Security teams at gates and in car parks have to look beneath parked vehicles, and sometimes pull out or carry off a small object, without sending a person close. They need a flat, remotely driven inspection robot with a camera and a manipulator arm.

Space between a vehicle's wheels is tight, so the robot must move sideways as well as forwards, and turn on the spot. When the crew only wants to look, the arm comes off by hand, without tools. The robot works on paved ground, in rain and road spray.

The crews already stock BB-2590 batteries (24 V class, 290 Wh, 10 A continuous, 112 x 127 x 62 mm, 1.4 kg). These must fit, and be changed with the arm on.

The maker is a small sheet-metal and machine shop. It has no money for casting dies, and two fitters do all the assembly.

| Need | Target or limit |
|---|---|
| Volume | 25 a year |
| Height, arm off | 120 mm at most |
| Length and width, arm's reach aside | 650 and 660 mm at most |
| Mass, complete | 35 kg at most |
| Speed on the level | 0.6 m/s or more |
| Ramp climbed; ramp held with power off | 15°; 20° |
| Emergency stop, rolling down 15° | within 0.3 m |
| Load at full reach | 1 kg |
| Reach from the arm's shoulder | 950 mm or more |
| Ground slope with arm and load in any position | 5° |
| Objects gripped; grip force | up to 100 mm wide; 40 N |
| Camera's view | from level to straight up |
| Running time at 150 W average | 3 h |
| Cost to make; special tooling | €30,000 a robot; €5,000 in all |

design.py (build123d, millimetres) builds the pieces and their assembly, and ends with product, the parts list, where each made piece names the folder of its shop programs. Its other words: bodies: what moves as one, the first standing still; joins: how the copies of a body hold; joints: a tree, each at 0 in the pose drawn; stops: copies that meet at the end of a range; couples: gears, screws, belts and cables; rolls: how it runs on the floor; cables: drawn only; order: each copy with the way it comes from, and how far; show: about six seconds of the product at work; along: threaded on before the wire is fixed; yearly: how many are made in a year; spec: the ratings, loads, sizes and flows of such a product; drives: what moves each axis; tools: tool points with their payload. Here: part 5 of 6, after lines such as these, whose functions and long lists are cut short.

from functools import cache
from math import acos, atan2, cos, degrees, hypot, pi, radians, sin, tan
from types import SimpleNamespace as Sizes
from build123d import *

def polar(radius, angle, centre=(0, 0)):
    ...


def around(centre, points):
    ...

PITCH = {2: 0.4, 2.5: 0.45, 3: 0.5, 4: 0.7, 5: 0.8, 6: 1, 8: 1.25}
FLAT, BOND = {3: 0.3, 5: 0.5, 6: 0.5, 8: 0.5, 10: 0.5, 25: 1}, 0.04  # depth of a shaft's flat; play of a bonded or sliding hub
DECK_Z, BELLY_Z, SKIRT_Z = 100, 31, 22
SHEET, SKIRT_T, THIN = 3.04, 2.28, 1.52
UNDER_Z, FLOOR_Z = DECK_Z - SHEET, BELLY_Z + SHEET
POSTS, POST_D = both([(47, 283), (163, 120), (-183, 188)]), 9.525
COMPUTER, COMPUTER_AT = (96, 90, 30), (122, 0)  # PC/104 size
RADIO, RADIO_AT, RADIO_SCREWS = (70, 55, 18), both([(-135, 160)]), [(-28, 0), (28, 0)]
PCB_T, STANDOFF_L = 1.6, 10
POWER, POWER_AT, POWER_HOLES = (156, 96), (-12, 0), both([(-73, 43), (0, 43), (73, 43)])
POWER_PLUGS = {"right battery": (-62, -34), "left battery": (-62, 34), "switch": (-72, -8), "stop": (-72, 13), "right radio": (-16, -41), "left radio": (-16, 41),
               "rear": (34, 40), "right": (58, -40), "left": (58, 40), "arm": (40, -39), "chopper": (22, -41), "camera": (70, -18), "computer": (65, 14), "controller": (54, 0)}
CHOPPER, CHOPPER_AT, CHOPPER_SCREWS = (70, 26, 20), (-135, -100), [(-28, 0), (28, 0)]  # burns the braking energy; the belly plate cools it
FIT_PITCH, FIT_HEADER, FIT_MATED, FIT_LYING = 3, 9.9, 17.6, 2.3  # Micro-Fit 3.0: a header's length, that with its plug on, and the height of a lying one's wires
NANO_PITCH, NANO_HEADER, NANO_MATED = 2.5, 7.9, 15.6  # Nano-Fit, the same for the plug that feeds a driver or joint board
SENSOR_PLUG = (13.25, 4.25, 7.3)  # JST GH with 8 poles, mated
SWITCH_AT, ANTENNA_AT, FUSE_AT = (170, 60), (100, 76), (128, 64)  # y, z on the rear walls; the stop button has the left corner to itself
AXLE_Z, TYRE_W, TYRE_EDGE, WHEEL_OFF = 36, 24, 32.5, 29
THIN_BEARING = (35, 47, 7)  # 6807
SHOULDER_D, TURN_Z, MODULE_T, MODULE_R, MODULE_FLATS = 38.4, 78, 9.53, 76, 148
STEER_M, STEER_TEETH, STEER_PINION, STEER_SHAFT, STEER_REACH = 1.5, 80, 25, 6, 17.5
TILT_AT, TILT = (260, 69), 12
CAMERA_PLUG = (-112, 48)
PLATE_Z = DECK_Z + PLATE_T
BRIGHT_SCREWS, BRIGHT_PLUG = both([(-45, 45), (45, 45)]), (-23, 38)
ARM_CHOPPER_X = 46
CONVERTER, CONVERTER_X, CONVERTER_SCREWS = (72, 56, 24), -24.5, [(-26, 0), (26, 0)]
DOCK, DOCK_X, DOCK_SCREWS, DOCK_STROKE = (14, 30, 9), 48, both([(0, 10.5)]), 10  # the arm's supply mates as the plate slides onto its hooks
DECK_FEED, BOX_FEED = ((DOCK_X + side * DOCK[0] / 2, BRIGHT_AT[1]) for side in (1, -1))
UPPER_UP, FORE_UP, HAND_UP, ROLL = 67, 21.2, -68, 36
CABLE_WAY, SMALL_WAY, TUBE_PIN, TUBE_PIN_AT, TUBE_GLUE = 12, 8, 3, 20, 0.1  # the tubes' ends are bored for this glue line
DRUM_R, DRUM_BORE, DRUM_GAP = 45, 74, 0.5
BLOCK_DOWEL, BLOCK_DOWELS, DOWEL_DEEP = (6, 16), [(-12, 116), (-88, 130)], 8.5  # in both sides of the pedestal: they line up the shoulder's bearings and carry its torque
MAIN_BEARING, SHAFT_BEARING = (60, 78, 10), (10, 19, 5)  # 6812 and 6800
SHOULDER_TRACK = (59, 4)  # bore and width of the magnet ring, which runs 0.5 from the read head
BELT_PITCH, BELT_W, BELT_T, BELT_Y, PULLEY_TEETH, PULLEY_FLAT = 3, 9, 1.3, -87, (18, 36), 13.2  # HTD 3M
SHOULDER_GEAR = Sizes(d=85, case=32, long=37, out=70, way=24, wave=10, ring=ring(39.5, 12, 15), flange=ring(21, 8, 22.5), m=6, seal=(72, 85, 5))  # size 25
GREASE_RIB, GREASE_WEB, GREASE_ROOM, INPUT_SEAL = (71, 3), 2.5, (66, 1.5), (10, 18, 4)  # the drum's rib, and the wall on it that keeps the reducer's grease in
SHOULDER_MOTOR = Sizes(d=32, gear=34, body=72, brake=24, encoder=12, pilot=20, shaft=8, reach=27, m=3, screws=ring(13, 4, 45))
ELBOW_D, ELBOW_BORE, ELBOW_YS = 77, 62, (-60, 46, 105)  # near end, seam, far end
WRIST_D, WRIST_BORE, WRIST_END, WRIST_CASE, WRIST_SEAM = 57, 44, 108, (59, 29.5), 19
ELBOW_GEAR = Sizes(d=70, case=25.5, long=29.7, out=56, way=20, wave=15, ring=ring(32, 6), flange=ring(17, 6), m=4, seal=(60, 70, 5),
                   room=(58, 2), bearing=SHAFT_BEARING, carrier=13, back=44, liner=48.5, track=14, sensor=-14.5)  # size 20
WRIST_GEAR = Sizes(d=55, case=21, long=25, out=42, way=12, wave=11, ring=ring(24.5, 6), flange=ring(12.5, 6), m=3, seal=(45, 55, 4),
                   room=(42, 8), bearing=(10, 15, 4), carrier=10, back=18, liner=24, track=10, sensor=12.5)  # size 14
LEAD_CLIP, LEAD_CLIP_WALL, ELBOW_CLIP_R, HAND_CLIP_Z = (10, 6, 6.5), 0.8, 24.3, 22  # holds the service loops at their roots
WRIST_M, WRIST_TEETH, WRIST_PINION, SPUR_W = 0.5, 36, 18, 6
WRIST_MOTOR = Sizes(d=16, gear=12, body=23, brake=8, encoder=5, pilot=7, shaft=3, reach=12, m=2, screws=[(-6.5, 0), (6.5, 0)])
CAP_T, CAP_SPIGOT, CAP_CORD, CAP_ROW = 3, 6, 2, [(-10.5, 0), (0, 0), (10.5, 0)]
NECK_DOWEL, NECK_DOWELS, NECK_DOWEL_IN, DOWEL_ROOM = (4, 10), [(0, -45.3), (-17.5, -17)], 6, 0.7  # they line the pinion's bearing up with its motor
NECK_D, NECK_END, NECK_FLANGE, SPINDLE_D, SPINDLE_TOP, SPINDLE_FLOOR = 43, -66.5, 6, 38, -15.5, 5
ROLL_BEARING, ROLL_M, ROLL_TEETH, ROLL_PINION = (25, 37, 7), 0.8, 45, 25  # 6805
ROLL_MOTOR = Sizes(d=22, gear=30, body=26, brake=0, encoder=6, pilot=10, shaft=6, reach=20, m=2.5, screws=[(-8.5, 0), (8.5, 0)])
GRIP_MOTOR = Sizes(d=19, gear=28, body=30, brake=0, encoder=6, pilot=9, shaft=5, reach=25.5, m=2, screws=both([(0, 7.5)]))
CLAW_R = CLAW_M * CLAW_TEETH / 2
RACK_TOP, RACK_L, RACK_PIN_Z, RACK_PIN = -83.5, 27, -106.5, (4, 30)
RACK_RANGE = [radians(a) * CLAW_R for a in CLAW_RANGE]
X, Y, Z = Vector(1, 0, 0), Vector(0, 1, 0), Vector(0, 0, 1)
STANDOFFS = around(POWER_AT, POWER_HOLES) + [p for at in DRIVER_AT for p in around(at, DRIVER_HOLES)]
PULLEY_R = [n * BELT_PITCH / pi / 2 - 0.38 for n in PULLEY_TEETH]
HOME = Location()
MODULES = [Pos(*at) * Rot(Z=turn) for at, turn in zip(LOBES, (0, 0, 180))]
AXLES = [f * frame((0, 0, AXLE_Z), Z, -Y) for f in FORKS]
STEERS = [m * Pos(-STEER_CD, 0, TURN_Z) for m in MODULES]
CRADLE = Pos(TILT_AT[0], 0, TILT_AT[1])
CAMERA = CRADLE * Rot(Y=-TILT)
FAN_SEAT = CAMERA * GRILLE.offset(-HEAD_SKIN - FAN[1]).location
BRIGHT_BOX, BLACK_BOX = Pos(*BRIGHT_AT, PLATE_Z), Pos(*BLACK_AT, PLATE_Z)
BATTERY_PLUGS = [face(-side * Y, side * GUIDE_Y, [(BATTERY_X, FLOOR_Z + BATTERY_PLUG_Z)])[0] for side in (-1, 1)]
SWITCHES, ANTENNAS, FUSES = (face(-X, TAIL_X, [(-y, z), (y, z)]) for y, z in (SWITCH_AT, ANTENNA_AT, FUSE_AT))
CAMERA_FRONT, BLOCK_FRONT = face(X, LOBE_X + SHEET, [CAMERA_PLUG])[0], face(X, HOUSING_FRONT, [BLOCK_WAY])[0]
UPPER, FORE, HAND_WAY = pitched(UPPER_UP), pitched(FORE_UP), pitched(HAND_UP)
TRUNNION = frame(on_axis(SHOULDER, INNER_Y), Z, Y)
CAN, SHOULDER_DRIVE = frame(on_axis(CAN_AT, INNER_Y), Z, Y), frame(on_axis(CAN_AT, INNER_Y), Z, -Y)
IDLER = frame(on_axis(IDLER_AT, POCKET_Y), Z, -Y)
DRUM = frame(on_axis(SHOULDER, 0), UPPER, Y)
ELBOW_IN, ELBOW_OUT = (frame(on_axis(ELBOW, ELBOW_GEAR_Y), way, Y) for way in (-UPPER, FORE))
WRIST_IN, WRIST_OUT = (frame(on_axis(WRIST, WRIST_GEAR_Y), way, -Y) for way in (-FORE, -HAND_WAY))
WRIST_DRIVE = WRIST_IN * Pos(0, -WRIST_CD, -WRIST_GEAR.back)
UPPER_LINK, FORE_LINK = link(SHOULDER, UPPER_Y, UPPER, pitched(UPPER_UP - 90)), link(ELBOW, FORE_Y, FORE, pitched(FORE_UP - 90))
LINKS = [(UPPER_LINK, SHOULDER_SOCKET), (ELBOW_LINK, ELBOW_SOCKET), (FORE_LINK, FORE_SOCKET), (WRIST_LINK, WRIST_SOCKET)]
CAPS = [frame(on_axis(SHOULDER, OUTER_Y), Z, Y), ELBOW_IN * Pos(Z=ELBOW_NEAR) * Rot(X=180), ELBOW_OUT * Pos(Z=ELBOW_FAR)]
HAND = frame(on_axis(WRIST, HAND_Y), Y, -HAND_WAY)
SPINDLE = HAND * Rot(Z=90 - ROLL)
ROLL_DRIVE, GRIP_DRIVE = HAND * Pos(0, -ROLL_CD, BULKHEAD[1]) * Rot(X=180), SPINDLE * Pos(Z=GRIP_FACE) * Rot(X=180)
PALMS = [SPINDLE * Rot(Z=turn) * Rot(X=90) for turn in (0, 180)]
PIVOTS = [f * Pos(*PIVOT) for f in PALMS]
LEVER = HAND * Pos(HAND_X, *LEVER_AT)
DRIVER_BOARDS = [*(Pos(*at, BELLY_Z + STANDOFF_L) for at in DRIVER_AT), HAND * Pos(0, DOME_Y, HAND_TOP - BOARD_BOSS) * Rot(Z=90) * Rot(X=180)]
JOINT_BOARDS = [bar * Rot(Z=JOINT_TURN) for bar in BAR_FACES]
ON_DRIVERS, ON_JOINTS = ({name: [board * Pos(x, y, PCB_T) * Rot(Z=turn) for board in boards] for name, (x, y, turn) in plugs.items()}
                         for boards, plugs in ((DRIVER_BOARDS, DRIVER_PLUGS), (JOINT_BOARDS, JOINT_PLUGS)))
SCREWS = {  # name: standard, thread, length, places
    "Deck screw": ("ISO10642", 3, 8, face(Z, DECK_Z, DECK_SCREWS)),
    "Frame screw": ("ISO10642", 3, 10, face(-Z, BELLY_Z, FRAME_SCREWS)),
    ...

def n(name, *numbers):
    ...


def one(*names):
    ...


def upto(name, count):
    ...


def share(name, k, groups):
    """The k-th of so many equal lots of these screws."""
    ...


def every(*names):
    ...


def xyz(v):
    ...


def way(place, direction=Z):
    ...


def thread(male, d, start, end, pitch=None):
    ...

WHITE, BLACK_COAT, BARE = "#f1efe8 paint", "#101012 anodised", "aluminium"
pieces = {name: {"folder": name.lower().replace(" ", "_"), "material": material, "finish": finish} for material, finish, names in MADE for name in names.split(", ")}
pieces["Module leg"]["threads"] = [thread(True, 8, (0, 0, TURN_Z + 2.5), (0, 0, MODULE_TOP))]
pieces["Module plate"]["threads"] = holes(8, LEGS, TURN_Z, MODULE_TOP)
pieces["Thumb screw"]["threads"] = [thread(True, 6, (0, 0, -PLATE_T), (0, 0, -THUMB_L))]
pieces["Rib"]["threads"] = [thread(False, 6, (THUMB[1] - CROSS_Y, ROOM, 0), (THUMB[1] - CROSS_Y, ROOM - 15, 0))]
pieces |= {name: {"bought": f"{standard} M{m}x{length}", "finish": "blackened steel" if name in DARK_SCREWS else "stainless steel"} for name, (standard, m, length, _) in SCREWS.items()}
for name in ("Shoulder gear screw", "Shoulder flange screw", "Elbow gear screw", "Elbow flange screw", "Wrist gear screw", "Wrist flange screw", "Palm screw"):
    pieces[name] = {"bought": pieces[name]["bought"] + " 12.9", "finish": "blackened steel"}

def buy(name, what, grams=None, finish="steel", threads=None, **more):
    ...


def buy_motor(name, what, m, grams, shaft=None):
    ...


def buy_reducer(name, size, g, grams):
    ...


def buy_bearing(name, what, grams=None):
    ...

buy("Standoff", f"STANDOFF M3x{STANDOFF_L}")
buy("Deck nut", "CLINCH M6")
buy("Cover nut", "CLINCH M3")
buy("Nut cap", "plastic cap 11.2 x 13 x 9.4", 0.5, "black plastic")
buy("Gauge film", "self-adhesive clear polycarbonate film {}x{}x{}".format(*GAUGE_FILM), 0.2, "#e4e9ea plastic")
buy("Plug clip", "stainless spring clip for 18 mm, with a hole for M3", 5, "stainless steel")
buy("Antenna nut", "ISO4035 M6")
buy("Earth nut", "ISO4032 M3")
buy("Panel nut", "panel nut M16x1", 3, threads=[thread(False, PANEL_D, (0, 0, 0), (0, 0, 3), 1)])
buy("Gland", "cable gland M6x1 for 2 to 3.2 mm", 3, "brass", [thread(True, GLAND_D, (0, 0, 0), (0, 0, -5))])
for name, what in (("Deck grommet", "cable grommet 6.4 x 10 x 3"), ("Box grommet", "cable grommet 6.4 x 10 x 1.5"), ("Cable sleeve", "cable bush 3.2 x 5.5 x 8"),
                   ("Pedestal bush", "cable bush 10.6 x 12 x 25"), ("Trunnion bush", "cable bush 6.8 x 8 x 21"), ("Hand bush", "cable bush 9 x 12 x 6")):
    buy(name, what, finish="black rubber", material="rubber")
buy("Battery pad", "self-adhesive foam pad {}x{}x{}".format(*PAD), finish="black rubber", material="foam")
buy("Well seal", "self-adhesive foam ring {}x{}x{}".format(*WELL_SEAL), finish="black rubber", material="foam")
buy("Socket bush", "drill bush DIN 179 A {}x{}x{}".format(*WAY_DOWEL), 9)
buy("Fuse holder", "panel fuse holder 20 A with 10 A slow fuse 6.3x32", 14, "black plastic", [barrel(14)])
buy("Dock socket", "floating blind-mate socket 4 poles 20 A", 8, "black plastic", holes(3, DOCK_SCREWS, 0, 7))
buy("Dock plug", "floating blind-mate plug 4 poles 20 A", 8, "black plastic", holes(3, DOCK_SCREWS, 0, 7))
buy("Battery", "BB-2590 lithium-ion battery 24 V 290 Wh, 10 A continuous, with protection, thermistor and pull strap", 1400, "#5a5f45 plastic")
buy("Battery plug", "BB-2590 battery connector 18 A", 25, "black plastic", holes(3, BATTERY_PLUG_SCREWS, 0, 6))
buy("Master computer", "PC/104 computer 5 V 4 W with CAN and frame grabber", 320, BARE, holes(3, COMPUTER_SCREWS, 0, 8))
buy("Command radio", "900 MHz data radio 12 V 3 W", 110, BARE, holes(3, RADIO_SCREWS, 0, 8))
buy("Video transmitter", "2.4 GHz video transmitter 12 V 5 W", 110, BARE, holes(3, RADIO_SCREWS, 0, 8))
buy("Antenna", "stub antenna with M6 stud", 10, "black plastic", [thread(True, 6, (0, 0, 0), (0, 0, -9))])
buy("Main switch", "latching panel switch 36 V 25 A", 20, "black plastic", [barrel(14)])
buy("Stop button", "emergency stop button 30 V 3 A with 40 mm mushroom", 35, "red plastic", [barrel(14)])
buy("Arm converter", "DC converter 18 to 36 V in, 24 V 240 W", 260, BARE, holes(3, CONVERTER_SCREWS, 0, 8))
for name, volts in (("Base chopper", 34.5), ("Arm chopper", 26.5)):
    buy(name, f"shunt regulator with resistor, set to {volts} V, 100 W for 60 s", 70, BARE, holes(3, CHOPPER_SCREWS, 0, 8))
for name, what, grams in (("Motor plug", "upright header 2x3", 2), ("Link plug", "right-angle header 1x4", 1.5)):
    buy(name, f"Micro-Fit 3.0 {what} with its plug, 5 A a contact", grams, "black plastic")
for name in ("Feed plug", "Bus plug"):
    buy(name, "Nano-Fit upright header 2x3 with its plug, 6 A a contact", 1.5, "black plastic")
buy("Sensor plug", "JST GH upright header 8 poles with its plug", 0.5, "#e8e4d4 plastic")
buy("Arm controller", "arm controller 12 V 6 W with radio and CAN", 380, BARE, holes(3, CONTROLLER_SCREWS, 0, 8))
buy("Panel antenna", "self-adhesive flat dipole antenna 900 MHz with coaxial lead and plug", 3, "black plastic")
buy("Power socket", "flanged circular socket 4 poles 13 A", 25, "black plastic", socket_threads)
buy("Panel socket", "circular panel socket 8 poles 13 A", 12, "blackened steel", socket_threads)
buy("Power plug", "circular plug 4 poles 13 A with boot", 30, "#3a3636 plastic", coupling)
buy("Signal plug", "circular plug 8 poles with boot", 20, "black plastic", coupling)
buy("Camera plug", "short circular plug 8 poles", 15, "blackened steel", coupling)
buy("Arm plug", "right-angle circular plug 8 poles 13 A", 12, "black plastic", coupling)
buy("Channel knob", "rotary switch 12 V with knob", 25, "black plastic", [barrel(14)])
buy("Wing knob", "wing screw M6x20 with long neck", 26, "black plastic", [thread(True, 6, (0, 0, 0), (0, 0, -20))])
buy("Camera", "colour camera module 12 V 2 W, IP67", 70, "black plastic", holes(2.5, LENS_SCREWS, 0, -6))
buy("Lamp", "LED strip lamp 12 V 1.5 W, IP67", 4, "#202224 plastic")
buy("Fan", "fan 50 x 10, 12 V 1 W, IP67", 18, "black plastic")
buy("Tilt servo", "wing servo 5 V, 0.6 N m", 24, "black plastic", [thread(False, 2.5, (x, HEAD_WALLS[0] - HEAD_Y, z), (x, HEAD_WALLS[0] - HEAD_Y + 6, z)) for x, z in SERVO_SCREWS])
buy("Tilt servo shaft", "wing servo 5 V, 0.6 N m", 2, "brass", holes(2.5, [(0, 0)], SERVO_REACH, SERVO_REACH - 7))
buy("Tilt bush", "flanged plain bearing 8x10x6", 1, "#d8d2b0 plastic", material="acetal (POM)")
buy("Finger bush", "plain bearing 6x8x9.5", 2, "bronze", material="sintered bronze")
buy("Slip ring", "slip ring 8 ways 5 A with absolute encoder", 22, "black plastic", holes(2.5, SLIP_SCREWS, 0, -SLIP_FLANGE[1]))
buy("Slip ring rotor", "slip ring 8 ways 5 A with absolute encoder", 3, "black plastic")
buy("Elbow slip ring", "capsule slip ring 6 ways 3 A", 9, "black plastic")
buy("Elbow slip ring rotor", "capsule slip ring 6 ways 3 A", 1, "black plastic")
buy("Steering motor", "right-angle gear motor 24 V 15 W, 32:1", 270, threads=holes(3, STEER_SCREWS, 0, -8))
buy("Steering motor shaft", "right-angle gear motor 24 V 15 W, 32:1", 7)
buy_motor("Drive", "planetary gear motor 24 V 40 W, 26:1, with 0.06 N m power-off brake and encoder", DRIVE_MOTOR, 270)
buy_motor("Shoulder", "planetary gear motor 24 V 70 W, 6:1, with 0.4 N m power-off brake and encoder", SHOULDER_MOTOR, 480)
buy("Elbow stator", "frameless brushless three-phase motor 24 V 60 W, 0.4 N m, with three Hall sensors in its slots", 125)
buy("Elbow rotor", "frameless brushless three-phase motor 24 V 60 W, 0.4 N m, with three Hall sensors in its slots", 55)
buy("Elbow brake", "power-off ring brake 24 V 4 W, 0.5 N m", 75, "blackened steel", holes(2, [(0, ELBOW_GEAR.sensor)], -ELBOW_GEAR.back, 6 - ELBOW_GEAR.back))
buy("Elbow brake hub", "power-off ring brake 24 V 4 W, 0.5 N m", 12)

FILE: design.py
buy_motor("Wrist", "gear motor 24 V 10 W, 15:1, with 5 mN m power-off brake and encoder", WRIST_MOTOR, 50)
buy_motor("Roll", "planetary gear motor 24 V 10 W, 231:1, with encoder", ROLL_MOTOR, 125)
buy_motor("Grip", "screw drive gear motor 24 V 15 W, 35:1, M5 spindle, with encoder", GRIP_MOTOR, 90, "Lead screw")
pieces["Lead screw"]["threads"] = [thread(True, GRIP_MOTOR.shaft, (0, 0, 3), (0, 0, GRIP_MOTOR.reach))]
buy_reducer("Shoulder", 25, SHOULDER_GEAR, 760)
buy_reducer("Elbow", 20, ELBOW_GEAR, 500)
buy_reducer("Wrist", 14, WRIST_GEAR, 260)
buy("Input seal", "radial lip seal {}x{}x{}".format(*INPUT_SEAL), finish="black rubber", material="rubber NBR")
buy_bearing("Steering", "sealed four-point ball bearing 35x47x7", 30)
buy_bearing("Wheel", "ball bearing 6807-2RS 35x47x7", 30)
buy_bearing("Main", "ball bearing 6812-2RS 60x78x10", 104)
buy_bearing("Shaft", "BEARING 6800")
buy_bearing("Idler", "BEARING 6800")
buy_bearing("Wrist", "ball bearing 6700-ZZ 10x15x4", 2)
buy_bearing("Pinion", "ball bearing 6700-ZZ 10x15x4", 2)
buy_bearing("Roll", "BEARING 6805")
for name, d, grams in (("Axle circlip", THIN_BEARING[0], 3), ("Shaft circlip", SHAFT_BEARING[0], 0.3), ("Roll circlip", ROLL_BEARING[0], 1.3)):
    buy(name, f"snap ring SW {d} for shafts, without lugs", grams, "blackened steel", material="spring steel", flexible=True)
for name, r, count, d, grams in zip(("Motor pulley", "Shaft pulley"), PULLEY_R, PULLEY_TEETH, (SHOULDER_MOTOR.shaft, SHAFT_BEARING[0]), (6, 26)):
    buy(name, f"HTD 3M pulley, {count} teeth, D bore {d}", grams, BARE, [thread(False, 3, (round(r, 2), 0, 0), (d / 2 - FLAT[d], 0, 0))])
buy("Belt", "HTD belt 333-3M-9", 8, "black rubber", material="rubber")
buy("Block dowel", "ISO2338 {}x{}".format(*BLOCK_DOWEL))
buy("Shoulder magnet ring", "two-track encoder magnet ring {}x{}x{}".format(DRUM_BORE, *SHOULDER_TRACK), 20, "#2a2a2a plastic")
buy("Elbow magnet ring", "two-track encoder magnet ring 14x6.35x3 on a push-on plastic hub", 1, "#2a2a2a plastic", material="acetal (POM)")
buy("Wrist magnet ring", "two-track encoder magnet ring 10x6.35x3 on a push-on plastic hub", 0.4, "#2a2a2a plastic", material="acetal (POM)")
buy("Roll magnet ring", "two-track encoder magnet ring 34x30x3", 3, "#2a2a2a plastic")
buy("Lead clip", "self-adhesive cable clip {}x{}x{}".format(*LEAD_CLIP), 0.2, "#e8e4d4 plastic", material="PA6")
buy("Read head", "two-track absolute magnetic encoder read head 3.3 V", 2, "black plastic")
buy("Cap ring", f"ORING {ELBOW_BORE - 3.5}x{CAP_CORD}", finish="black rubber")
buy("Wrist cap ring", f"ORING {WRIST_BORE - 3.5}x{CAP_CORD}", finish="black rubber")
buy("Tube pin", f"ISO2338 {TUBE_PIN}x6", finish="stainless steel")
buy("Neck dowel", "ISO2338 {}x{}".format(*NECK_DOWEL))
buy("Rack pin", "grooved pin ISO 8740 {}x{}".format(*RACK_PIN), 3)

# ---------------------------------------------------------------- Bodies and joints
CORNERS = ("right", "left", "rear")
pair = lambda name, k: n(name, 2 * k + 1, 2 * k + 2)
nth = lambda k, *names: [f"{name}-{k + 1}" for name in names]
motor = lambda name, brake=True: one(f"{name} motor", f"{name} encoder", *[f"{name} brake"] * brake)
driver_plugs = lambda k: nth(k, "Bus plug", "Motor plug", "Sensor plug")
joint_plugs = lambda k: nth(k, "Feed plug", "Link plug") + nth(4 + k, "Motor plug", "Sensor plug")
cap_parts = lambda k: nth(k, "Drum cap", "Cap ring", "Board bar", "Joint board") + joint_plugs(k) + pair("Driver screw", 4 + k) + share("Bar screw", k, 3) + cap_screws(k)
cap_screws = lambda k: n("Cap screw", *range(6 * k + 1, min(6 * k + 6, len(SCREWS["Cap screw"][3])) + 1))
bodies = {"frame": one("Belly plate")}
joints, couples, drives = [], [], []


def joint(name, on_body, moves, place, axis, span=None, kind="hinge"):
    joints.append({"name": name, "type": kind, "on": on_body, "moves": moves, "at": xyz(place.position), "axis": xyz(axis), **({"range": list(span)} if span else {})})


def couple(follows, drive, ratio, between, **more):
    couples.append({"follows": follows, "drive": drive, **({"ratio": ratio} if ratio else {}), "between": between, **more})


def drive(name, by, rated, peak, speed, brake=False):
    drives.append({"joint": name, "by": by, "rated": rated, "peak": peak, "speed": speed, "brake": brake})


for k, corner in enumerate(CORNERS):
    bodies[f"{corner} fork"] = (nth(k, "Fork", "Steering gear", "Steering inner ring", "Slip ring rotor", "Axle", "Drive motor", "Drive brake", "Drive encoder", "Axle circlip", "Rotor set screw") + pair("Wheel inner ring", k)
                                + share("Gear screw", k, 3) + share("Axle screw", k, 3) + share("Drive motor screw", k, 3))
    bodies[f"{corner} wheel"] = nth(k, "Wheel hub", "Tyre", "Drive disc", "Disc set screw", "Drive motor shaft") + pair("Wheel outer ring", k) + share("Disc screw", k, 3)
    bodies[f"{corner} pinion"] = nth(k, "Steering pinion", "Steering motor shaft", "Pinion set screw")
    joint(f"{corner} steering", "frame", f"{corner} fork", MODULES[k] * Pos(Z=TURN_Z), Z)
    joint(f"{corner} wheel", f"{corner} fork", f"{corner} wheel", AXLES[k] * Pos(Z=WHEEL_OFF), Y)
    joint(f"{corner} pinion", "frame", f"{corner} pinion", STEERS[k], Z)
    couple(f"{corner} pinion", f"{corner} steering", -STEER_TEETH / STEER_PINION, nth(k, "Steering pinion", "Steering gear"))
    drive(f"{corner} steering", nth(k, "Steering motor", "Steering motor shaft"), 3, 6, 180)
    drive(f"{corner} wheel", nth(k, "Drive motor", "Drive motor shaft"), 1.4, 2.8, 1200, True)

bodies |= {
    "camera": one("Camera head", "Camera cover", "Camera", "Fan", "Tilt servo", "Cable sleeve") + upto("Tilt bush", 2) + upto("Lamp", 2) + every("Camera screw", "Fan screw", "Servo screw", "Camera cover screw"),
    "shoulder rotor": one("Shoulder motor shaft", "Motor pulley", "Pulley set screw"),
    "belt idler": upto("Idler outer ring", 2),
    "shoulder input": one("Shoulder shaft", "Shaft pulley", "Shoulder wave generator") + pair("Shaft inner ring", 0) + pair("Shaft circlip", 1) + n("Pulley set screw", 2),
    "upper arm": (one("Shoulder drum", "Grease wall", "Input seal", "Main outer ring", "Shoulder circular spline", "Shoulder seal", "Shoulder magnet ring", "Shoulder socket", "Upper tube",
                      "Elbow socket", "Elbow housing", "Elbow carrier", "Elbow circular spline", "Elbow seal", "Elbow stator", "Elbow brake", "Liner steady", "Lead clip", "Elbow slip ring rotor")
                  + pair("Shaft outer ring", 1) + pair("Tube pin", 0) + pair("Socket bush", 0) + nth(1, "Read head", "Read head screw") + cap_parts(1)
                  + every("Shoulder gear screw", "Upper socket screw", "Elbow gear screw", "Elbow brake screw")),
    "elbow input": one("Elbow shaft", "Elbow wave generator", "Shaft circlip", "Elbow rotor", "Elbow brake hub") + pair("Shaft inner ring", 1),
    "forearm": (one("Elbow output", "Elbow flexspline", "Elbow liner", "Elbow magnet ring", "Elbow slip ring", "Forearm socket", "Forearm tube", "Wrist socket", "Wrist drum", "Wrist case", "Wrist cap", "Wrist cap ring",
                    "Wrist circular spline", "Wrist seal") + motor("Wrist") + pair("Wrist outer ring", 0) + pair("Tube pin", 1) + pair("Socket bush", 1) + nth(2, "Read head", "Read head screw") + cap_parts(2) + cap_screws(3)
                + every("Elbow flange screw", "Elbow ring screw", "Forearm socket screw", "Wrist gear screw", "Wrist motor screw")),
    "wrist rotor": one("Wrist motor shaft", "Wrist pinion"),
    "wrist input": one("Wrist shaft", "Wrist wave generator") + n("Shaft circlip", 2) + pair("Wrist inner ring", 0),
    "hand": (one("Wrist yoke", "Wrist flexspline", "Hand body", "Hand bush", "Hand lid", "Lever", "Neck", "Wrist liner", "Wrist magnet ring", "Pinion outer ring") + motor("Roll", False) + pair("Roll outer ring", 0)
             + upto("Neck dowel", 2) + n("Lead clip", 2) + nth(3, "Driver board", "Read head", "Read head screw") + driver_plugs(3) + pair("Driver screw", 3)
             + every("Wrist flange screw", "Yoke screw", "Lid screw", "Neck screw", "Port screw", "Lever screw", "Lever stud", "Roll motor screw")),
    "roll rotor": one("Roll motor shaft", "Roll pinion", "Pinion inner ring"),
    "palm": (one("Spindle", "Roll gear", "Roll magnet ring", "Roll circlip") + motor("Grip", False) + pair("Roll inner ring", 0) + pair("Palm half", 0) + pair("Pivot pin", 0)
             + every("Roll set screw", "Grip motor screw", "Palm screw", "Pivot screw", "Grease screw")),
    "lead screw": one("Lead screw"),
    "rack": one("Rack", "Rack pin"),
    "first finger": nth(0, "Finger", "Finger bush"),
    "second finger": nth(1, "Finger", "Finger bush"),
}
SHOULDER_RANGE, ELBOW_SWING, WRIST_SWING, TILT_RANGE, WAVE_RATIO = (0, 155), 150, 120, (-10, 100), 100
joint("camera tilt", "frame", "camera", CRADLE, -Y, [a - TILT for a in TILT_RANGE])
joint("shoulder", "frame", "upper arm", DRUM, -Y, [a - UPPER_UP for a in SHOULDER_RANGE])
joint("shoulder input", "frame", "shoulder input", TRUNNION, -Y)
joint("shoulder rotor", "frame", "shoulder rotor", CAN, -Y)
joint("belt idler", "frame", "belt idler", IDLER, -Y)
joint("elbow", "upper arm", "forearm", ELBOW_IN, -Y, [side * ELBOW_SWING + UPPER_UP - FORE_UP for side in (-1, 1)])
joint("elbow input", "upper arm", "elbow input", ELBOW_IN, -Y)
joint("wrist", "forearm", "hand", WRIST_IN, -Y, [side * WRIST_SWING + FORE_UP - HAND_UP for side in (-1, 1)])
joint("wrist input", "forearm", "wrist input", WRIST_IN, -Y)
joint("wrist rotor", "forearm", "wrist rotor", WRIST_DRIVE, -Y)
joint("wrist roll", "hand", "palm", HAND * Pos(Z=NECK_END), -HAND_WAY, (-180, 180))
joint("roll rotor", "hand", "roll rotor", ROLL_DRIVE, -HAND_WAY)
joint("claw", "palm", "rack", SPINDLE * Pos(Z=RACK_TOP), HAND_WAY, [round(a, 2) for a in RACK_RANGE], "slide")
joint("lead screw", "palm", "lead screw", GRIP_DRIVE, HAND_WAY)
couple("shoulder input", "shoulder", WAVE_RATIO + 1, one("Shoulder wave generator", "Shoulder circular spline"), unit=True)
couple("shoulder rotor", "shoulder input", None, one("Motor pulley", "Shaft pulley"), belt="Belt-1")
couple("belt idler", "shoulder input", None, one("Idler outer ring", "Shaft pulley"), belt="Belt-1", crossed=True)
couple("elbow input", "elbow", -WAVE_RATIO, one("Elbow wave generator", "Elbow flexspline"), unit=True)
couple("wrist input", "wrist", -WAVE_RATIO, one("Wrist wave generator", "Wrist flexspline"), unit=True)
couple("wrist rotor", "wrist input", -WRIST_TEETH / WRIST_PINION, one("Wrist pinion", "Wrist shaft"))
couple("roll rotor", "wrist roll", -ROLL_TEETH / ROLL_PINION, one("Roll pinion", "Roll gear"))
couple("lead screw", "claw", -360 / PITCH[GRIP_MOTOR.shaft], one("Lead screw", "Rack"))
for k, name in enumerate(("first finger", "second finger")):
    joint(name, "palm", name, PIVOTS[k], way(PIVOTS[k]))
    couple(name, "claw", round(degrees(1 / CLAW_R), 4), nth(k, "Finger") + one("Rack"))
drive("camera tilt", one("Tilt servo", "Tilt servo shaft"), 0.5, 0.6, 60)
# Gearing from motor to joint: shoulder 6 x 2 x 101, elbow 100, wrist 15 x 2 x 100, roll 231 x 1.8. The elbow's peak is what its driver's current limit of 3.6 A gives.
drive("shoulder", one("Shoulder motor", "Shoulder motor shaft"), 60, 110, 18, True)
drive("elbow", one("Elbow stator", "Elbow rotor"), 28, 40, 25, True)
drive("wrist", one("Wrist motor", "Wrist motor shaft"), 7.7, 19, 30, True)
drive("wrist roll", one("Roll motor", "Roll motor shaft"), 2.5, 5, 60)
drive("claw", one("Grip motor", "Lead screw"), 600, 750, 4)  # 50 N at each fingertip; the M5 thread locks itself

# ---------------------------------------------------------------- Joins
# Bearings are light fits against a shoulder; the outer rings of the elbow's and wrist's input bearings also get retaining compound.
# All screws but the two thumb screws, the wing knob, the idler's and the hatches' are set in thread locker, which also seals those that pass through the caps.
# The tube pins are solid, and go in wet with the tubes' epoxy; the sockets are bedded on their drums in sealant. So no rain gets into a link.
# The deck, the belt cover, the hand's lid and both boxes are bedded in sealant too; the hatches stay free of it.
joins = []

def join(how, firsts, seconds):
    """Each with its partner, or all with one."""
    count = max(len(firsts), len(seconds))
    joins.extend([firsts[k * len(firsts) // count], seconds[k * len(seconds) // count], how] for k in range(count))


SKIRTS, GUIDES, WALLS = one("Right skirt", "Left skirt", "Rear skirt"), one("Right guide", "Left guide"), one("Front wall") + upto("Rear wall", 2)
SOCKETS = one("Shoulder socket", "Elbow socket", "Forearm socket", "Wrist socket")
join("weld", SKIRTS + upto("Wheel guard", 3) + upto("Well wall", 3) + WALLS + GUIDES, one("Belly plate"))
join("weld", upto("Hook pocket", 2), upto("Rear wall", 2))
join("glue", one("Nut cap", "Gauge film"), one("Deck"))
join("press", upto("Standoff", len(STANDOFFS)), one("Belly plate"))
join("press", one("Deck nut", "Deck grommet"), one("Deck"))
join("press", one("Box grommet"), one("Bright base"))
join("glue", one("Box panel", "Panel antenna"), one("Black box", "Box panel"))
join("glue", upto("Battery pad", 2), one("Right hatch", "Left hatch"))
join("glue", upto("Well seal", 3), upto("Module plate", 3))
for k in range(len(DRIVER_BOARDS)):
    join("solder", driver_plugs(k), nth(k, "Driver board"))
for k in range(len(JOINT_BOARDS)):
    join("solder", joint_plugs(k), nth(k, "Joint board"))
join("press", upto("Block dowel", 4) + upto("Pedestal bush", 2), one("Pedestal"))
join("press", one("Trunnion bush", "Hand bush"), one("Trunnion", "Hand body"))
join("press", upto("Neck dowel", 2), one("Hand body"))
join("press", upto("Socket bush", 4), SOCKETS)
join("press", upto("Idler inner ring", 2), one("Idler eccentric"))
join("press", upto("Cover nut", len(BRIGHT_SCREWS)), one("Bright cover"))
join("press", upto("Steering outer ring", 3), upto("Module plate", 3))
join("press", upto("Steering inner ring", 3), upto("Fork", 3))
join("press", upto("Wheel inner ring", 6), upto("Axle", 3))
join("press", upto("Wheel outer ring", 6), upto("Wheel hub", 3))
join("glue", upto("Tyre", 3), upto("Wheel hub", 3))
join("press", upto("Tilt bush", 2), one("Camera head"))
join("press", one("Cable sleeve"), one("Camera head"))
join("glue", upto("Lamp", 2), one("Camera head"))
join("press", pair("Shaft inner ring", 0) + one("Shoulder wave generator"), one("Shoulder shaft"))
join("press", pair("Shaft outer ring", 0), one("Trunnion"))
join("press", one("Main outer ring", "Shoulder seal"), one("Shoulder drum"))
join("glue", one("Shoulder magnet ring", "Grease wall"), one("Shoulder drum"))
join("press", one("Input seal"), one("Grease wall"))
join("glue", one("Liner steady"), one("Elbow brake"))  # in retaining compound
join("glue", upto("Lead clip", 2), one("Elbow brake", "Hand body"))
join("glue", one("Wrist pinion"), one("Wrist motor shaft"))
join("press", pair("Shaft inner ring", 1) + one("Elbow wave generator"), one("Elbow shaft"))
join("glue", one("Elbow rotor", "Elbow brake hub"), one("Elbow shaft"))
join("glue", one("Elbow stator"), one("Elbow carrier"))
join("press", pair("Shaft outer ring", 1), one("Elbow carrier"))
join("press", pair("Wrist inner ring", 0) + one("Wrist wave generator"), one("Wrist shaft"))
join("press", pair("Wrist outer ring", 0) + one("Wrist seal"), one("Wrist case"))
join("press", one("Elbow seal"), one("Elbow housing"))
join("glue", one("Elbow liner", "Wrist liner"), one("Elbow output", "Wrist yoke"))
join("press", one("Elbow magnet ring", "Wrist magnet ring", "Pinion inner ring"), one("Elbow liner", "Wrist liner", "Roll pinion"))
join("glue", one("Roll magnet ring"), one("Roll gear"))
join("glue", SOCKETS, one("Upper tube", "Forearm tube"))
join("press", upto("Tube pin", 4), SOCKETS)
join("press", upto("Roll inner ring", 2), one("Spindle"))
join("press", upto("Roll outer ring", 2), one("Neck"))
join("press", upto("Finger bush", 2), upto("Finger", 2))
join("press", one("Rack pin"), one("Rack"))


# ---------------------------------------------------------------- Order of assembly
def put(copies, direction=None, travel=60, **more):
    return {"put": copies, **({"from": xyz(direction), "travel": travel} if direction is not None else {}), **more}


def screwed(copies, travel=0):
    """One step for each direction that these screws come from."""
    steps = {}
    for copy in copies:
        name, number = copy.rsplit("-", 1)
        *_, length, places = SCREWS[name]
        direction = way(places[int(number) - 1])
        steps.setdefault(tuple(xyz(direction)), put([], direction, travel or length + 20))["put"].append(copy)
    return list(steps.values())


def group(name, *steps):
    return {"group": name, "steps": [s for step in steps for s in (step if isinstance(step, list) else [step])]}


def bearing(name, number=1):
    return n(f"{name} inner ring", number) + n(f"{name} outer ring", number)


def reducer(name):
    """It slides over its wave generator, which is pressed on the input shaft first."""
    return one(f"{name} circular spline", f"{name} flexspline")


def module_groups(k):
    out, corner = way(AXLES[k]), CORNERS[k]
    return [
        group(f"{corner} hub", put(nth(k, "Wheel hub")), put(bearing("Wheel", 2 * k + 1), -out, 30), put(bearing("Wheel", 2 * k + 2), out, 30), put(nth(k, "Tyre"), out, 40)),
        group(f"{corner} wheel", put(nth(k, "Axle")), put(nth(k, "Drive motor", "Drive brake", "Drive encoder", "Drive motor shaft"), -out), screwed(share("Drive motor screw", k, 3)),
              put([f"@{corner} hub"], out), put(nth(k, "Axle circlip"), out, 30), put(nth(k, "Drive disc"), out, 30), screwed(share("Disc screw", k, 3)), screwed(nth(k, "Disc set screw"), 45),
              put(nth(k, "Fork"), -out, 90), screwed(share("Axle screw", k, 3), 70)),
        group(f"{corner} module", put(nth(k, "Module plate")), put(nth(k, "Well seal"), -Z, 20), put(bearing("Steering", k + 1), -Z, 30), put(nth(k, "Retainer"), -Z, 30), screwed(share("Retainer screw", k, 3)),
              put(n("Module leg", *range(4 * k + 1, 4 * k + 5)), -Z, 70), put(nth(k, "Steering motor", "Steering motor shaft"), -Z, 70), screwed(share("Steering motor screw", k, 3)),
              put([f"@{corner} wheel"], -Z, 70), put(nth(k, "Steering gear"), Z, 30), screwed(share("Gear screw", k, 3)), put(nth(k, "Steering pinion"), Z, 30), screwed(nth(k, "Pinion set screw")),
              put(nth(k, "Slip ring", "Slip ring rotor"), Z, 50), put(nth(k, "Bridge"), Z, 30), screwed(share("Bridge screw", k, 3) + share("Slip ring screw", k, 3)),
              screwed(nth(k, "Rotor set screw"))),
    ]


def driver_group(k, name):
    return group(name, put(nth(k, "Driver board")), put(driver_plugs(k), way(DRIVER_BOARDS[k]), 20))


def cap_groups(k, name):
    inward = -way(CAPS[k])
    return [group(f"{name} board", put(nth(k, "Joint board")), put(joint_plugs(k), inward, 20)),
            group(f"{name} cap", put(nth(k, "Drum cap")), put(nth(k, "Cap ring"), inward, 20), put(nth(k, "Board bar"), inward, 20), screwed(share("Bar screw", k, 3)),
                  put([f"@{name} board"], inward, 20), screwed(pair("Driver screw", 4 + k)))]


def socket_steps(k):
    screws = share("Upper socket screw" if k < 2 else "Forearm socket screw", k % 2, 2)
    return [put([SOCKETS[k]], way(LINKS[k][0]), 50), put(nth(k, "Socket bush"), way(LINKS[k][0]), 100), *screwed(screws, 100)]


HAND_TOPWARD, PALM_SIDE = -HAND_WAY, way(PALMS[0])
order = [
    put(one("Belly plate")), put(SKIRTS, Z, 100), put(upto("Wheel guard", 3), -Z, 30), put(upto("Well wall", 3), Z, 80), put(WALLS, Z, 80), put(upto("Hook pocket", 2), X, 40), put(GUIDES, Z, 80), put(upto("Standoff", len(STANDOFFS)), -Z, 40),
    put(n("Battery plug", 1), Y, 40), put(n("Battery plug", 2), -Y, 40), *screwed(every("Battery plug screw")),
    put(one("Main switch", "Stop button") + upto("Antenna", 2) + upto("Fuse holder", 2), -X, 120), put(n("Panel nut", 1, 2, 5, 6) + upto("Antenna nut", 2), X, 30),
    put(one("Panel socket"), X, 100), put(n("Panel nut", 3), -X, 14),
    group("camera head", put(one("Camera head")), put(one("Tilt bush", "Cable sleeve"), -Y, 20), put(n("Tilt bush", 2), Y, 20), put(one("Tilt servo", "Tilt servo shaft"), path=[[0, 8, 0], xyz(way(CAMERA, -X) * 60)]),
          screwed(every("Servo screw")), put(upto("Lamp", 2), way(CAMERA, -X), 70), put(one("Camera"), way(CAMERA, -X), 70), put(one("Fan"), -way(FAN_SEAT), 70), screwed(every("Camera screw", "Fan screw"), 40),
          put(one("Camera cover"), way(CAMERA, -X), 70), screwed(every("Camera cover screw"))),
    group("camera", put(one("Camera mount")), put(one("Camera cradle"), X, 30), screwed(every("Cradle screw"), 120), put(one("Camera tray"), -Z, 30), screwed(every("Tray screw", "Mount top screw", "Cheek screw")),
          put(["@camera head"], X, 100), put(n("Tilt hub", 1), -Y, 30), put(n("Tilt hub", 2), Y, 30), screwed(every("Tilt hub screw", "Servo shaft screw"))),
    put(["@camera"], X, 100), *screwed(every("Mount screw")), put(one("Plug clip"), X, 30), *screwed(every("Clip screw")),
    put(n("Rib", 1, 3) + upto("Deck post", len(POSTS)), Z, 80), put(n("Rib", 2, 4), Z, 80), *screwed(every("Frame screw")),
    *[step for k, corner in enumerate(CORNERS) for step in (*module_groups(k), put([f"@{corner} module"], Z, 110))], *screwed(every("Leg screw")),
    put(one("Master computer", "Command radio", "Video transmitter", "Base chopper", "Power board"), Z, 80), *screwed(every("Unit screw")),
    *[step for k, corner in enumerate(CORNERS) for step in (driver_group(k, f"{corner} driver"), put([f"@{corner} driver"], Z, 80))],
    *screwed(every("Power board screw") + upto("Driver screw", 6), 70),
    group("deck", put(one("Deck")), put(one("Deck nut", "Deck grommet", "Gland"), -Z, 20), put(one("Nut cap"), -Z, 20), put(one("Dock socket", "Gauge film"), Z, 20), screwed(every("Dock socket screw"))),
    put(["@deck"], Z, 40), *screwed(every("Deck screw")),
    group("right hatch", put(one("Right hatch")), put(n("Battery pad", 1), Y, 20)), group("left hatch", put(one("Left hatch")), put(n("Battery pad", 2), -Y, 20)),
    put(n("Battery", 1), -Y, 170), put(n("Battery", 2), Y, 170), put(["@right hatch"], -Y, 110), put(["@left hatch"], Y, 110), *screwed(every("Hatch screw")),

    group("trunnion", put(one("Trunnion")), put(bearing("Shaft", 1), -Y, 20), put(one("Shoulder shaft"), Y, 130), put(bearing("Shaft", 2), Y, 40),
          put(n("Shaft circlip", 3), -Y, 30), put(n("Shaft circlip", 4), Y, 30), put(one("Read head"), Y, 100), screwed(one("Read head screw"), 100)),
    group("idler", put(one("Idler eccentric")), put(bearing("Idler", 2), Y, 20), put(bearing("Idler", 1), Y, 20), put(n("Shaft circlip", 5), Y, 20)),
    group("belt", put(one("Motor pulley", "Shaft pulley")), put(one("Belt"), in_place="wound")),  # a closed belt, laid round both pulleys before they go on their shafts
    group("belt housing", put(one("Belt housing")), put(["@trunnion"], Y, 50), screwed(every("Trunnion screw"), 50), put(motor("Shoulder") + one("Shoulder motor shaft"), Y, 120),
          screwed(every("Shoulder motor screw"), 50), put(one("Motor can"), Y, 160), screwed(every("Can screw"), 50), put(one("Trunnion bush"), -Y, 50),
          put(["@belt"], -Y, 30), screwed(every("Pulley set screw")), put(["@idler"], -Y, 30), screwed(every("Idler screw"))),
    group("grease wall", put(one("Grease wall")), put(one("Input seal"), Y, 20)),
    group("shoulder drum", put(one("Shoulder drum")), put(one("Shoulder magnet ring"), -Y, 30), put(bearing("Main"), -Y, 30), socket_steps(0), put(["@grease wall"], Y, 80)),
    group("elbow drive", put(one("Elbow carrier")), put(bearing("Shaft", 3), Y, 30), put(bearing("Shaft", 4), Y, 30), put(one("Elbow shaft"), Y), put(one("Shaft circlip"), -Y, 50),
          put(one("Elbow wave generator"), Y, 20), put(one("Elbow stator", "Elbow rotor"), -Y, 50), put(one("Elbow brake", "Elbow brake hub"), -Y, 30), screwed(every("Elbow brake screw")),
          put(one("Liner steady", "Lead clip"), -Y, 20), put(n("Read head", 2), -Y, 20), screwed(n("Read head screw", 2))),
    group("elbow output", put(one("Elbow output")), put(one("Elbow liner"), -Y, 40), socket_steps(2)),
    *cap_groups(0, "shoulder"), *cap_groups(1, "near"), *cap_groups(2, "far"),
    group("elbow", put(one("Elbow housing")), socket_steps(1), put(["@elbow drive"], Y, 150), put(reducer("Elbow"), Y), screwed(every("Elbow gear screw"), 80), put(one("Elbow seal"), Y, 20),
          put(["@elbow output"], Y, 80), screwed(every("Elbow flange screw"), 90), put(one("Elbow slip ring", "Elbow slip ring rotor"), Y, 70), screwed(every("Elbow ring screw"), 70),
          put(one("Elbow magnet ring"), -Y, 40)),
    group("wrist drive", put(one("Wrist case")), put(bearing("Wrist", 1), -Y), put(bearing("Wrist", 2), -Y), put(one("Wrist shaft"), -Y), put(n("Shaft circlip", 2), Y, 20),
          put(motor("Wrist") + one("Wrist motor shaft"), Y, 30), screwed(every("Wrist motor screw"), 60), put(one("Wrist pinion"), -Y), put(one("Wrist wave generator"), -Y),
          put(n("Read head", 3), Y), screwed(n("Read head screw", 3), 60)),
    group("yoke", put(one("Wrist yoke")), put(one("Wrist liner"), Y, 30)),
    group("wrist cap", put(one("Wrist cap")), put(one("Wrist cap ring"), -Y, 20)),
    group("spindle", put(one("Spindle")), put(motor("Grip", False) + one("Lead screw"), HAND_TOPWARD, 100), screwed(every("Grip motor screw"), 40)),
    # The spindle is pressed into the lower bearing while a tube through the neck's open top backs the inner ring. The upper bearing follows under a sleeve that bears on both its rings,
    # with the spindle's palm face and the neck's flange each backed up.
    group("neck", put(one("Neck")), put(bearing("Roll", 1), HAND_WAY, 20), put(["@spindle"], HAND_WAY, 80), put(bearing("Roll", 2), HAND_TOPWARD, 40), put(one("Roll gear"), HAND_TOPWARD, 40),
          put(one("Roll magnet ring", "Roll circlip"), HAND_TOPWARD, 30), screwed(every("Roll set screw"), 50)),
    group("rack", put(one("Rack")), put(one("Rack pin"), PALM_SIDE, 30)),
    *[group(name, put(nth(k, "Finger")), put(nth(k, "Finger bush"), PALM_SIDE, 20)) for k, name in enumerate(("first finger", "second finger"))],
    group("claw", put(one("Palm half")), put(upto("Pivot pin", 2), -PALM_SIDE, 30), put(["@rack"], -PALM_SIDE, 40), put(["@first finger"], -PALM_SIDE, 30), put(["@second finger"], -PALM_SIDE, 30),
          put(n("Palm half", 2), -PALM_SIDE, 30), screwed(every("Pivot screw", "Grease screw"))),
    driver_group(3, "hand driver"), group("hand lid", put(one("Hand lid")), put(["@hand driver"], HAND_WAY, 20), screwed(pair("Driver screw", 3))),
    group("roll pinion", put(one("Roll pinion")), put(bearing("Pinion"), HAND_WAY, 20)),
    group("hand", put(one("Hand body")), put(one("Hand bush"), Y, 20), put(upto("Neck dowel", 2), HAND_WAY, 20), put(n("Lead clip", 2), HAND_TOPWARD, 70),
          put(n("Read head", 4), HAND_WAY, 30), screwed(n("Read head screw", 4), 40),
          put(motor("Roll", False) + one("Roll motor shaft"), HAND_TOPWARD, 120), screwed(every("Roll motor screw"), 45), put(["@roll pinion"], HAND_WAY, 30),
          put(["@neck"], HAND_WAY), screwed(every("Neck screw"), 80), put(["@claw"], HAND_WAY, 40), screwed(every("Palm screw")),
          screwed(every("Port screw")), put(one("Lever"), way(LEVER, X), 20), screwed(every("Lever screw", "Lever stud"), 60)),
    group("wrist", put(one("Wrist drum")), socket_steps(3), put(["@wrist drive"], -Y, 80), put(reducer("Wrist"), -Y, 50), screwed(every("Wrist gear screw"), 70), put(one("Wrist seal"), -Y, 20),
          put(["@yoke"], -Y, 70), screwed(every("Wrist flange screw"), 40), put(one("Wrist magnet ring"), Y, 70),
          put(["@hand"], -Y, 30), screwed(every("Yoke screw"))),
    group("bright cover", put(one("Bright cover")), put(upto("Cover nut", 4), Z, 10)),
    group("bright base", put(one("Bright base")), put(one("Box grommet"), Z, 20), put(one("Dock plug"), -Z, 20), screwed(every("Dock plug screw")),
          put(one("Power socket"), X, 30), put(n("Panel nut", 4), -X, 20), put(one("Earth nut"), -X, 20), screwed(every("Earth screw"))),
    group("black box", put(one("Black box")), put(n("Panel socket", 2) + one("Channel knob"), X, 30)),
    group("box panel", put(one("Box panel")), put(one("Panel antenna"), -Z, 20)),
    group("arm", put(one("Adapter plate")), put(upto("Plate hook", 2), -Z, 20), screwed(every("Hook screw")), put(one("Pedestal"), Z, 20), screwed(every("Foot screw"), 45),
          put(pair("Block dowel", 1), -Y, 30), put(["@belt housing"], path=[[0, -10, 0], [0, 0, 60]]), screwed(every("Housing screw"), 50), put(n("Pedestal bush", 1), -Y, 50),
          put(pair("Block dowel", 0) + n("Pedestal bush", 2), Y, 30),
          # The shoulder's cables are now laid through the trunnion, the open belt housing and the pedestal. The bus cable goes in at the drum's open end and out through its socket
          # before the drum slides on. The wave generator is pressed on with the shaft backed up through the belt housing.
          put(["@shoulder drum"], Y, 130), put(one("Shoulder wave generator"), Y, 80), put(reducer("Shoulder"), Y, 80), screwed(every("Shoulder gear screw"), 70), put(one("Shoulder seal"), Y, 20),
          # The cables' other ends are led up into the far block's open well as it goes on.
          put(one("Far block"), Y, 50), screwed(every("Shoulder flange screw"), 80), screwed(every("Block screw"), 50), put(n("Panel socket", 3), X, 30), put(one("Arm plug"), X, 30),
          # Each tube is threaded over its cables, and their ends are passed through the next socket into the open drum, before it is bonded.
          put(one("Upper tube"), UPPER, 70), put(["@elbow"], UPPER, 70), put(pair("Tube pin", 0), way(UPPER_LINK, -X), 20),
          put(one("Forearm tube"), FORE, 60), put(["@wrist"], FORE, 60), put(pair("Tube pin", 1), way(FORE_LINK, -X), 20),
          # Only then are the covers closed; each board is plugged in while its cap is held 50 off, on the leads' service loops.
          put(["@hand lid"], HAND_TOPWARD, 50), screwed(every("Lid screw")), put(["@wrist cap"], Y, 20), screwed(cap_screws(3)), put(["@far cap"], Y, 50), screwed(cap_screws(2)),
          put(["@near cap"], -Y, 50), screwed(cap_screws(1)), put(["@shoulder cap"], Y, 50), screwed(cap_screws(0)), put(one("Belt cover"), -Y, 20), screwed(every("Belt cover screw")),
          # Each unit is held and screwed down by itself, and wired, before its box is closed.
          put(["@bright base"], Z, 20), put(one("Arm chopper"), path=[[0, 0, 4], [-30, 0, 0], [0, 0, 80]]), screwed(n("Box screw", 7, 8)), put(one("Arm converter"), Z, 80), screwed(n("Box screw", 5, 6)),
          put(["@bright cover"], Z, 80), screwed(n("Box screw", 1, 2, 3, 4)), put(one("Arm controller"), Z, 80), screwed(n("Box screw", 13, 14)),
          put(["@black box"], Z, 80), screwed(n("Box screw", 9, 10, 11, 12)), put(["@box panel"], Z, 30), put(one("Power plug", "Signal plug"), X, 30)),
    put(["@arm"], path=[[-DOCK_STROKE, 0, 0], [0, 0, 40]]), put(upto("Thumb screw", 2) + one("Wing knob"), Z, 50), put(one("Camera plug"), X, 30),
]

# ---------------------------------------------------------------- Cables
# Supply rails
#   Battery, 24 V (20 to 33), 10 A a pack: each pack -> its 10 A fuse in the rear wall -> its ideal diode on the power board -> main switch -> 20 A fuse; all in single
#     cores of 2.5 mm2 on XT60 plugs. A shunt in each pack's return tells the master computer its current, and the computer holds the drives back so that neither passes 10 A.
#   Motors, 24 V, 13 A in all on two packs that share the load, 8.5 A on one (full speed up 15 degrees takes 6, the whole arm at its ratings 7.6): from the 20 A fuse through two
#     30 A relays in series, whose coils run through the stop button and the computer's watchdog. The first charges the rail through 10 ohm, then the second closes; the computer
#     reads the rail back and so finds a welded contact. A 4.5 mm cable (2 x 0.5 mm2 fused at 5 A, the brake's core and the CAN pair) goes to each wheel's driver, a 6 mm one
#     (2 x 1.5 mm2 and the pair, fused at 15 A) to the arm. The base chopper takes the braking current above 34.5 V, below the converters' limit of 36 V.
#   Wheel brakes, 24 V, 0.5 A: from the motor rail through a 1 A fuse and a third relay, whose coil also runs through the stop button and the watchdog -> a core of its own to each
#     wheel's driver. So the button closes the brakes even when the wheels, running downhill, keep the motor rail up. The computer reads the button too, and ends the heartbeat.
#     This rail follows the packs, so each driver chops its brake at 500 Hz with a duty of 24 V over the rail's voltage, which the computer sends with the heartbeat.
#   12 V, 2 A: converter on the power board -> radios, camera, lamps, fan, relay coils and, with CAN in the grey cable, the arm controller, whose antenna lies under the box's plastic top.
#   5 V, 2 A: converter on the power board -> master computer, tilt servo, and the board's own tilt sensor, which tells the computer the slope:
#     on ramps it keeps the arm forward.
#   Arm, 24 V, limited to 10 A: dock connector -> arm converter in the bright box, with the arm chopper on its output -> black 6 mm cable -> joint board 1, on two
#     contacts a pole. From there the bus cable, behind each board's 5 A link fuse -> joint board 2 -> elbow slip ring, two ways a pole -> joint board 3 -> driver 4.
# CAN runs at 250 kbit/s from a crystal on each board, and ends in 120 ohm on the power board and, by its solder jumper, on driver 4; the wheels' stubs are under 0.4 m.
# Driver and joint boards have the same circuit: four half bridges, limited to 3.6 A, for two brushed motors or one three-phase motor, a brake output, and 3.3 V for
# the encoders. They hold a small motor to its peak torque by duty and encoder speed. A bridge's fault or a lost CAN heartbeat drops the board's brake,
# and without the motor rail all brakes close, the wheels' too: these hold the robot on a slope of 24 degrees, and stop it from full speed within 0.2 m on one of 15.
#   Drivers 1 to 3: steering motor; through the slip ring, the drive motor, its brake and its encoder; the slip ring's absolute encoder.
#   Joint board 1, in the far block: shoulder motor, brake, encoder and read head 1.
#   Joint board 2, in the elbow's near cap: the stator's three phases and its Hall sensors, which commutate it; brake; read head 2, for the joint's angle.
#   Joint board 3, in the elbow's far cap: wrist motor, brake, encoder and read head 3.
#   Driver 4, in the hand: roll motor and grip motor with their encoders, and read head 4, which keeps the roll within the slack of the grip motor's cable.
#   Master computer: radios, and the camera head (video, tilt servo).
# The wheel, shoulder and elbow motors have twisted cores of 0.5 mm2 to themselves: 7 A/mm2 at the drivers' limit, and within the 5 A fuses. Brakes and encoders, 0.2 A at most, have cores
# of 0.08 mm2, and the 10 and 15 W motors of 0.14 or more. A cable that holds a brake's and an encoder's cores is drawn to one plug of the two it ends in
# Every lead to a board on a cap or lid has a service loop, in the drum or in the tube behind its bush, so that it can be plugged in with the cap held 50 off.
# Two plugs on a board are alike only where their pins are: the two packs', the two radios' and the three wheels'.
# Jackets end before the last bends into a plug, which the loose cores take. Contacts go into their plugs after a cable is threaded through a bush or liner.
cables = []


def via(body, place, *points):
    return [(body, (place * Pos(*q)).position) for q in points]


def coil(body, place, radius, angles, levels):
    """A service loop about the z axis, from one angle and level to another."""
    count = round(abs(angles[1] - angles[0]) / 40)
    along = lambda ends, k: ends[0] + (ends[1] - ends[0]) * k / count
    return via(body, place, *[(*polar(radius, along(angles, k)), along(levels, k)) for k in range(count + 1)])


def base(*points):
    return via("frame", HOME, *points)


def cable(d, *legs, bend=None, finish="black rubber"):
    """Straight runs from point to point, with each corner rounded."""
    corners = [corner for leg in legs for corner in leg]
    steps = [b[1] - a[1] for a, b in zip(corners, corners[1:])]
    ways, lengths = [s.normalized() for s in steps], [s.length for s in steps]
    halves = [0, *(tan(radians(a.get_angle(b)) / 2) for a, b in zip(ways, ways[1:])), 0]
    fits = [length / max(a + b, 0.01) for length, a, b in zip(lengths, halves, halves[1:])]
    through = [(*corners[0], ways[0])]
    for k, (body, at) in enumerate(corners[1:-1]):
        before, after = ways[k], ways[k + 1]
        radius = min(bend or 4 * d, 0.97 * fits[k], 0.97 * fits[k + 1])
        cut = radius * halves[k + 1]
        if cut < 1:
            through.append((body, at, (before + after).normalized()))
            continue
        middle = at + (after - before).normalized() * (hypot(radius, cut) - radius)
        through += [(body, at - before * cut, before), (body, middle, (before + after).normalized()), (body, at + after * cut, after)]
    through.append((*corners[-1], ways[-1]))
    cables.append({"d": d, "finish": finish, "through": [[body, xyz(at), xyz(direction)] for body, at, direction in through]})


def on_power(plug, rise, pin=(0, 0)):
    x, y = around(pin, around(POWER_AT, [POWER_PLUGS[plug]]))[0]
    return base((x, y, BELLY_Z + STANDOFF_L + PCB_T), (x, y, rise))


def from_plug(plugs, k, name, out, body="frame", along=0):
    """Out of the back of a plug on the k-th driver or joint board."""
    if name == "link":
        return via(body, plugs[name][k], *[(along, FIT_MATED - FIT_HEADER / 2 + s, FIT_LYING) for s in (0, out)])
    back = SENSOR_PLUG[2] if name == "sensors" else NANO_MATED if name == "bus" else FIT_MATED
    return via(body, plugs[name][k], *[(along, 0, back + s) for s in (0, out)])


def to_plug(*plug, **more):
    return from_plug(*plug, **more)[::-1]


FEED, BUS, CORE, LEAD_D, THIN_LEAD = 6, 4, 3.6, 3, 2  # diameters: the arm's feed, bus cable, single core, motor and sensor cables
WHEEL_BUS, PAIR, PHASES = 4.5, 3, 3.3  # the bus with a brake's core; two and three twisted cores of 0.5 mm2
COMPUTER_TOP, RADIO_TOP, XT60_PIN = FLOOR_Z + COMPUTER[2], FLOOR_Z + RADIO[2], 3.6
for side, name, k in ((-1, "right", 0), (1, "left", 1)):
    radio_x, radio_y = RADIO_AT[k]
    cable(CORE, via("frame", BATTERY_PLUGS[k], (-side * 4, 0, 14), (-side * 4, 0, 28)), base((-100, side * 110, 66), (-145, side * FUSE_AT[0], FUSE_AT[1] + 4)), via("frame", FUSES[k], (0, 4, -26)))
    cable(CORE, via("frame", FUSES[k], (0, -4, -26), (0, -4, -44)), base((-105, side * 120, 58), (-56, side * 96, 64), (-56, side * 52, 76)), on_power(f"{name} battery", 79, (XT60_PIN, 0))[::-1])
    cable(CORE, via("frame", BATTERY_PLUGS[k], (side * 4, 0, 14), (side * 4, 0, 32)), base((-63, side * 80, 77), (-63, side * 52, 78)), on_power(f"{name} battery", 79, (-XT60_PIN, 0))[::-1])
    cable(CORE, on_power("switch", 84, (0, side * XT60_PIN)), base((-45 + 2.5 * side, -30, 84), (-45 + 2.5 * side, -56, 77), (-45 + 2.5 * side, -88 - 2.5 * side, 77), (-106, -112 - 2.5 * side, 77),
          (-135, -SWITCH_AT[0], SWITCH_AT[1] + 4 * side)), via("frame", SWITCHES[0], (0, 4 * side, -24)))
    cable(LEAD_D, on_power(f"{name} radio", 70), base((-35, side * 54, 70), (-35, side * 84, 68), (-98, side * 104, 72), (radio_x + 30, radio_y - side * 20, 72), (radio_x + 30, radio_y - side * 20, RADIO_TOP)))
    cable(LEAD_D, via("frame", ANTENNAS[k], (0, 0, -9), (0, 0, -36)), base((radio_x - 18, radio_y - side * 22, ANTENNA_AT[1]), (radio_x - 18, radio_y - side * 22, RADIO_TOP)))
    cable(LEAD_D, base((80, side * 12, COMPUTER_TOP), (80, side * 12, 88), (-5, side * 20, 88), (-5, side * 48, 78), (-5, side * 80, 78), (-95, side * 84, 88), (radio_x + 30, radio_y, 82),
                       (radio_x + 30, radio_y, RADIO_TOP)))
    cable(WHEEL_BUS, on_power(name, 77), base((66, side * 56, 77), (72, side * 78, 77)), to_plug(ON_DRIVERS, k, "bus", 19))
cable(LEAD_D, on_power("stop", 74), base((-45, 26, 74), (-45, 88, 77), (-106, 114, 77), (-135, *SWITCH_AT)), via("frame", SWITCHES[1], (0, 0, -26)))
cable(WHEEL_BUS, on_power("rear", 75), base((10, 56, 75), (8, 88, 75)), to_plug(ON_DRIVERS, 2, "bus", 17))
cable(LEAD_D, on_power("chopper", 72), base((2, -54, 72), (2, -76, 64), (-40, -80, 46), (-80, CHOPPER_AT[1], 46), (CHOPPER_AT[0] + CHOPPER[0] / 2, CHOPPER_AT[1], 46)))
cable(BUS, on_power("computer", 80), base((84, 24, 80), (84, 24, COMPUTER_TOP)))
cable(FEED, on_power("arm", 80), base((10, -62, 76), (10, -112, 68), (DECK_FEED[0], -112, 68), (*DECK_FEED, 68), (*DECK_FEED, DECK_Z)), bend=19)
cable(FEED, base((*BOX_FEED, PLATE_Z), (*BOX_FEED, PLATE_Z + 48)), via("frame", BRIGHT_BOX, (CONVERTER_X + 8, 0, 48), (CONVERTER_X + 8, 0, THIN + CONVERTER[2])))
cable(LEAD_D, via("frame", BRIGHT_BOX, (CONVERTER_X + CONVERTER[0] / 2, 20, 12), (ARM_CHOPPER_X - CHOPPER[1] / 2, 20, 12)))
cable(LEAD_D, on_power("camera", 73), base((80, -30, 73), (80, -76, 72), (128, -76, 72), (135, *CAMERA_PLUG)), via("frame", CAMERA_FRONT, (0, 4.5, -12)))
cable(LEAD_D, base((150, -45, 52), (150, -100, 52)), via("frame", CAMERA_FRONT, (4.5, 0, -12)))
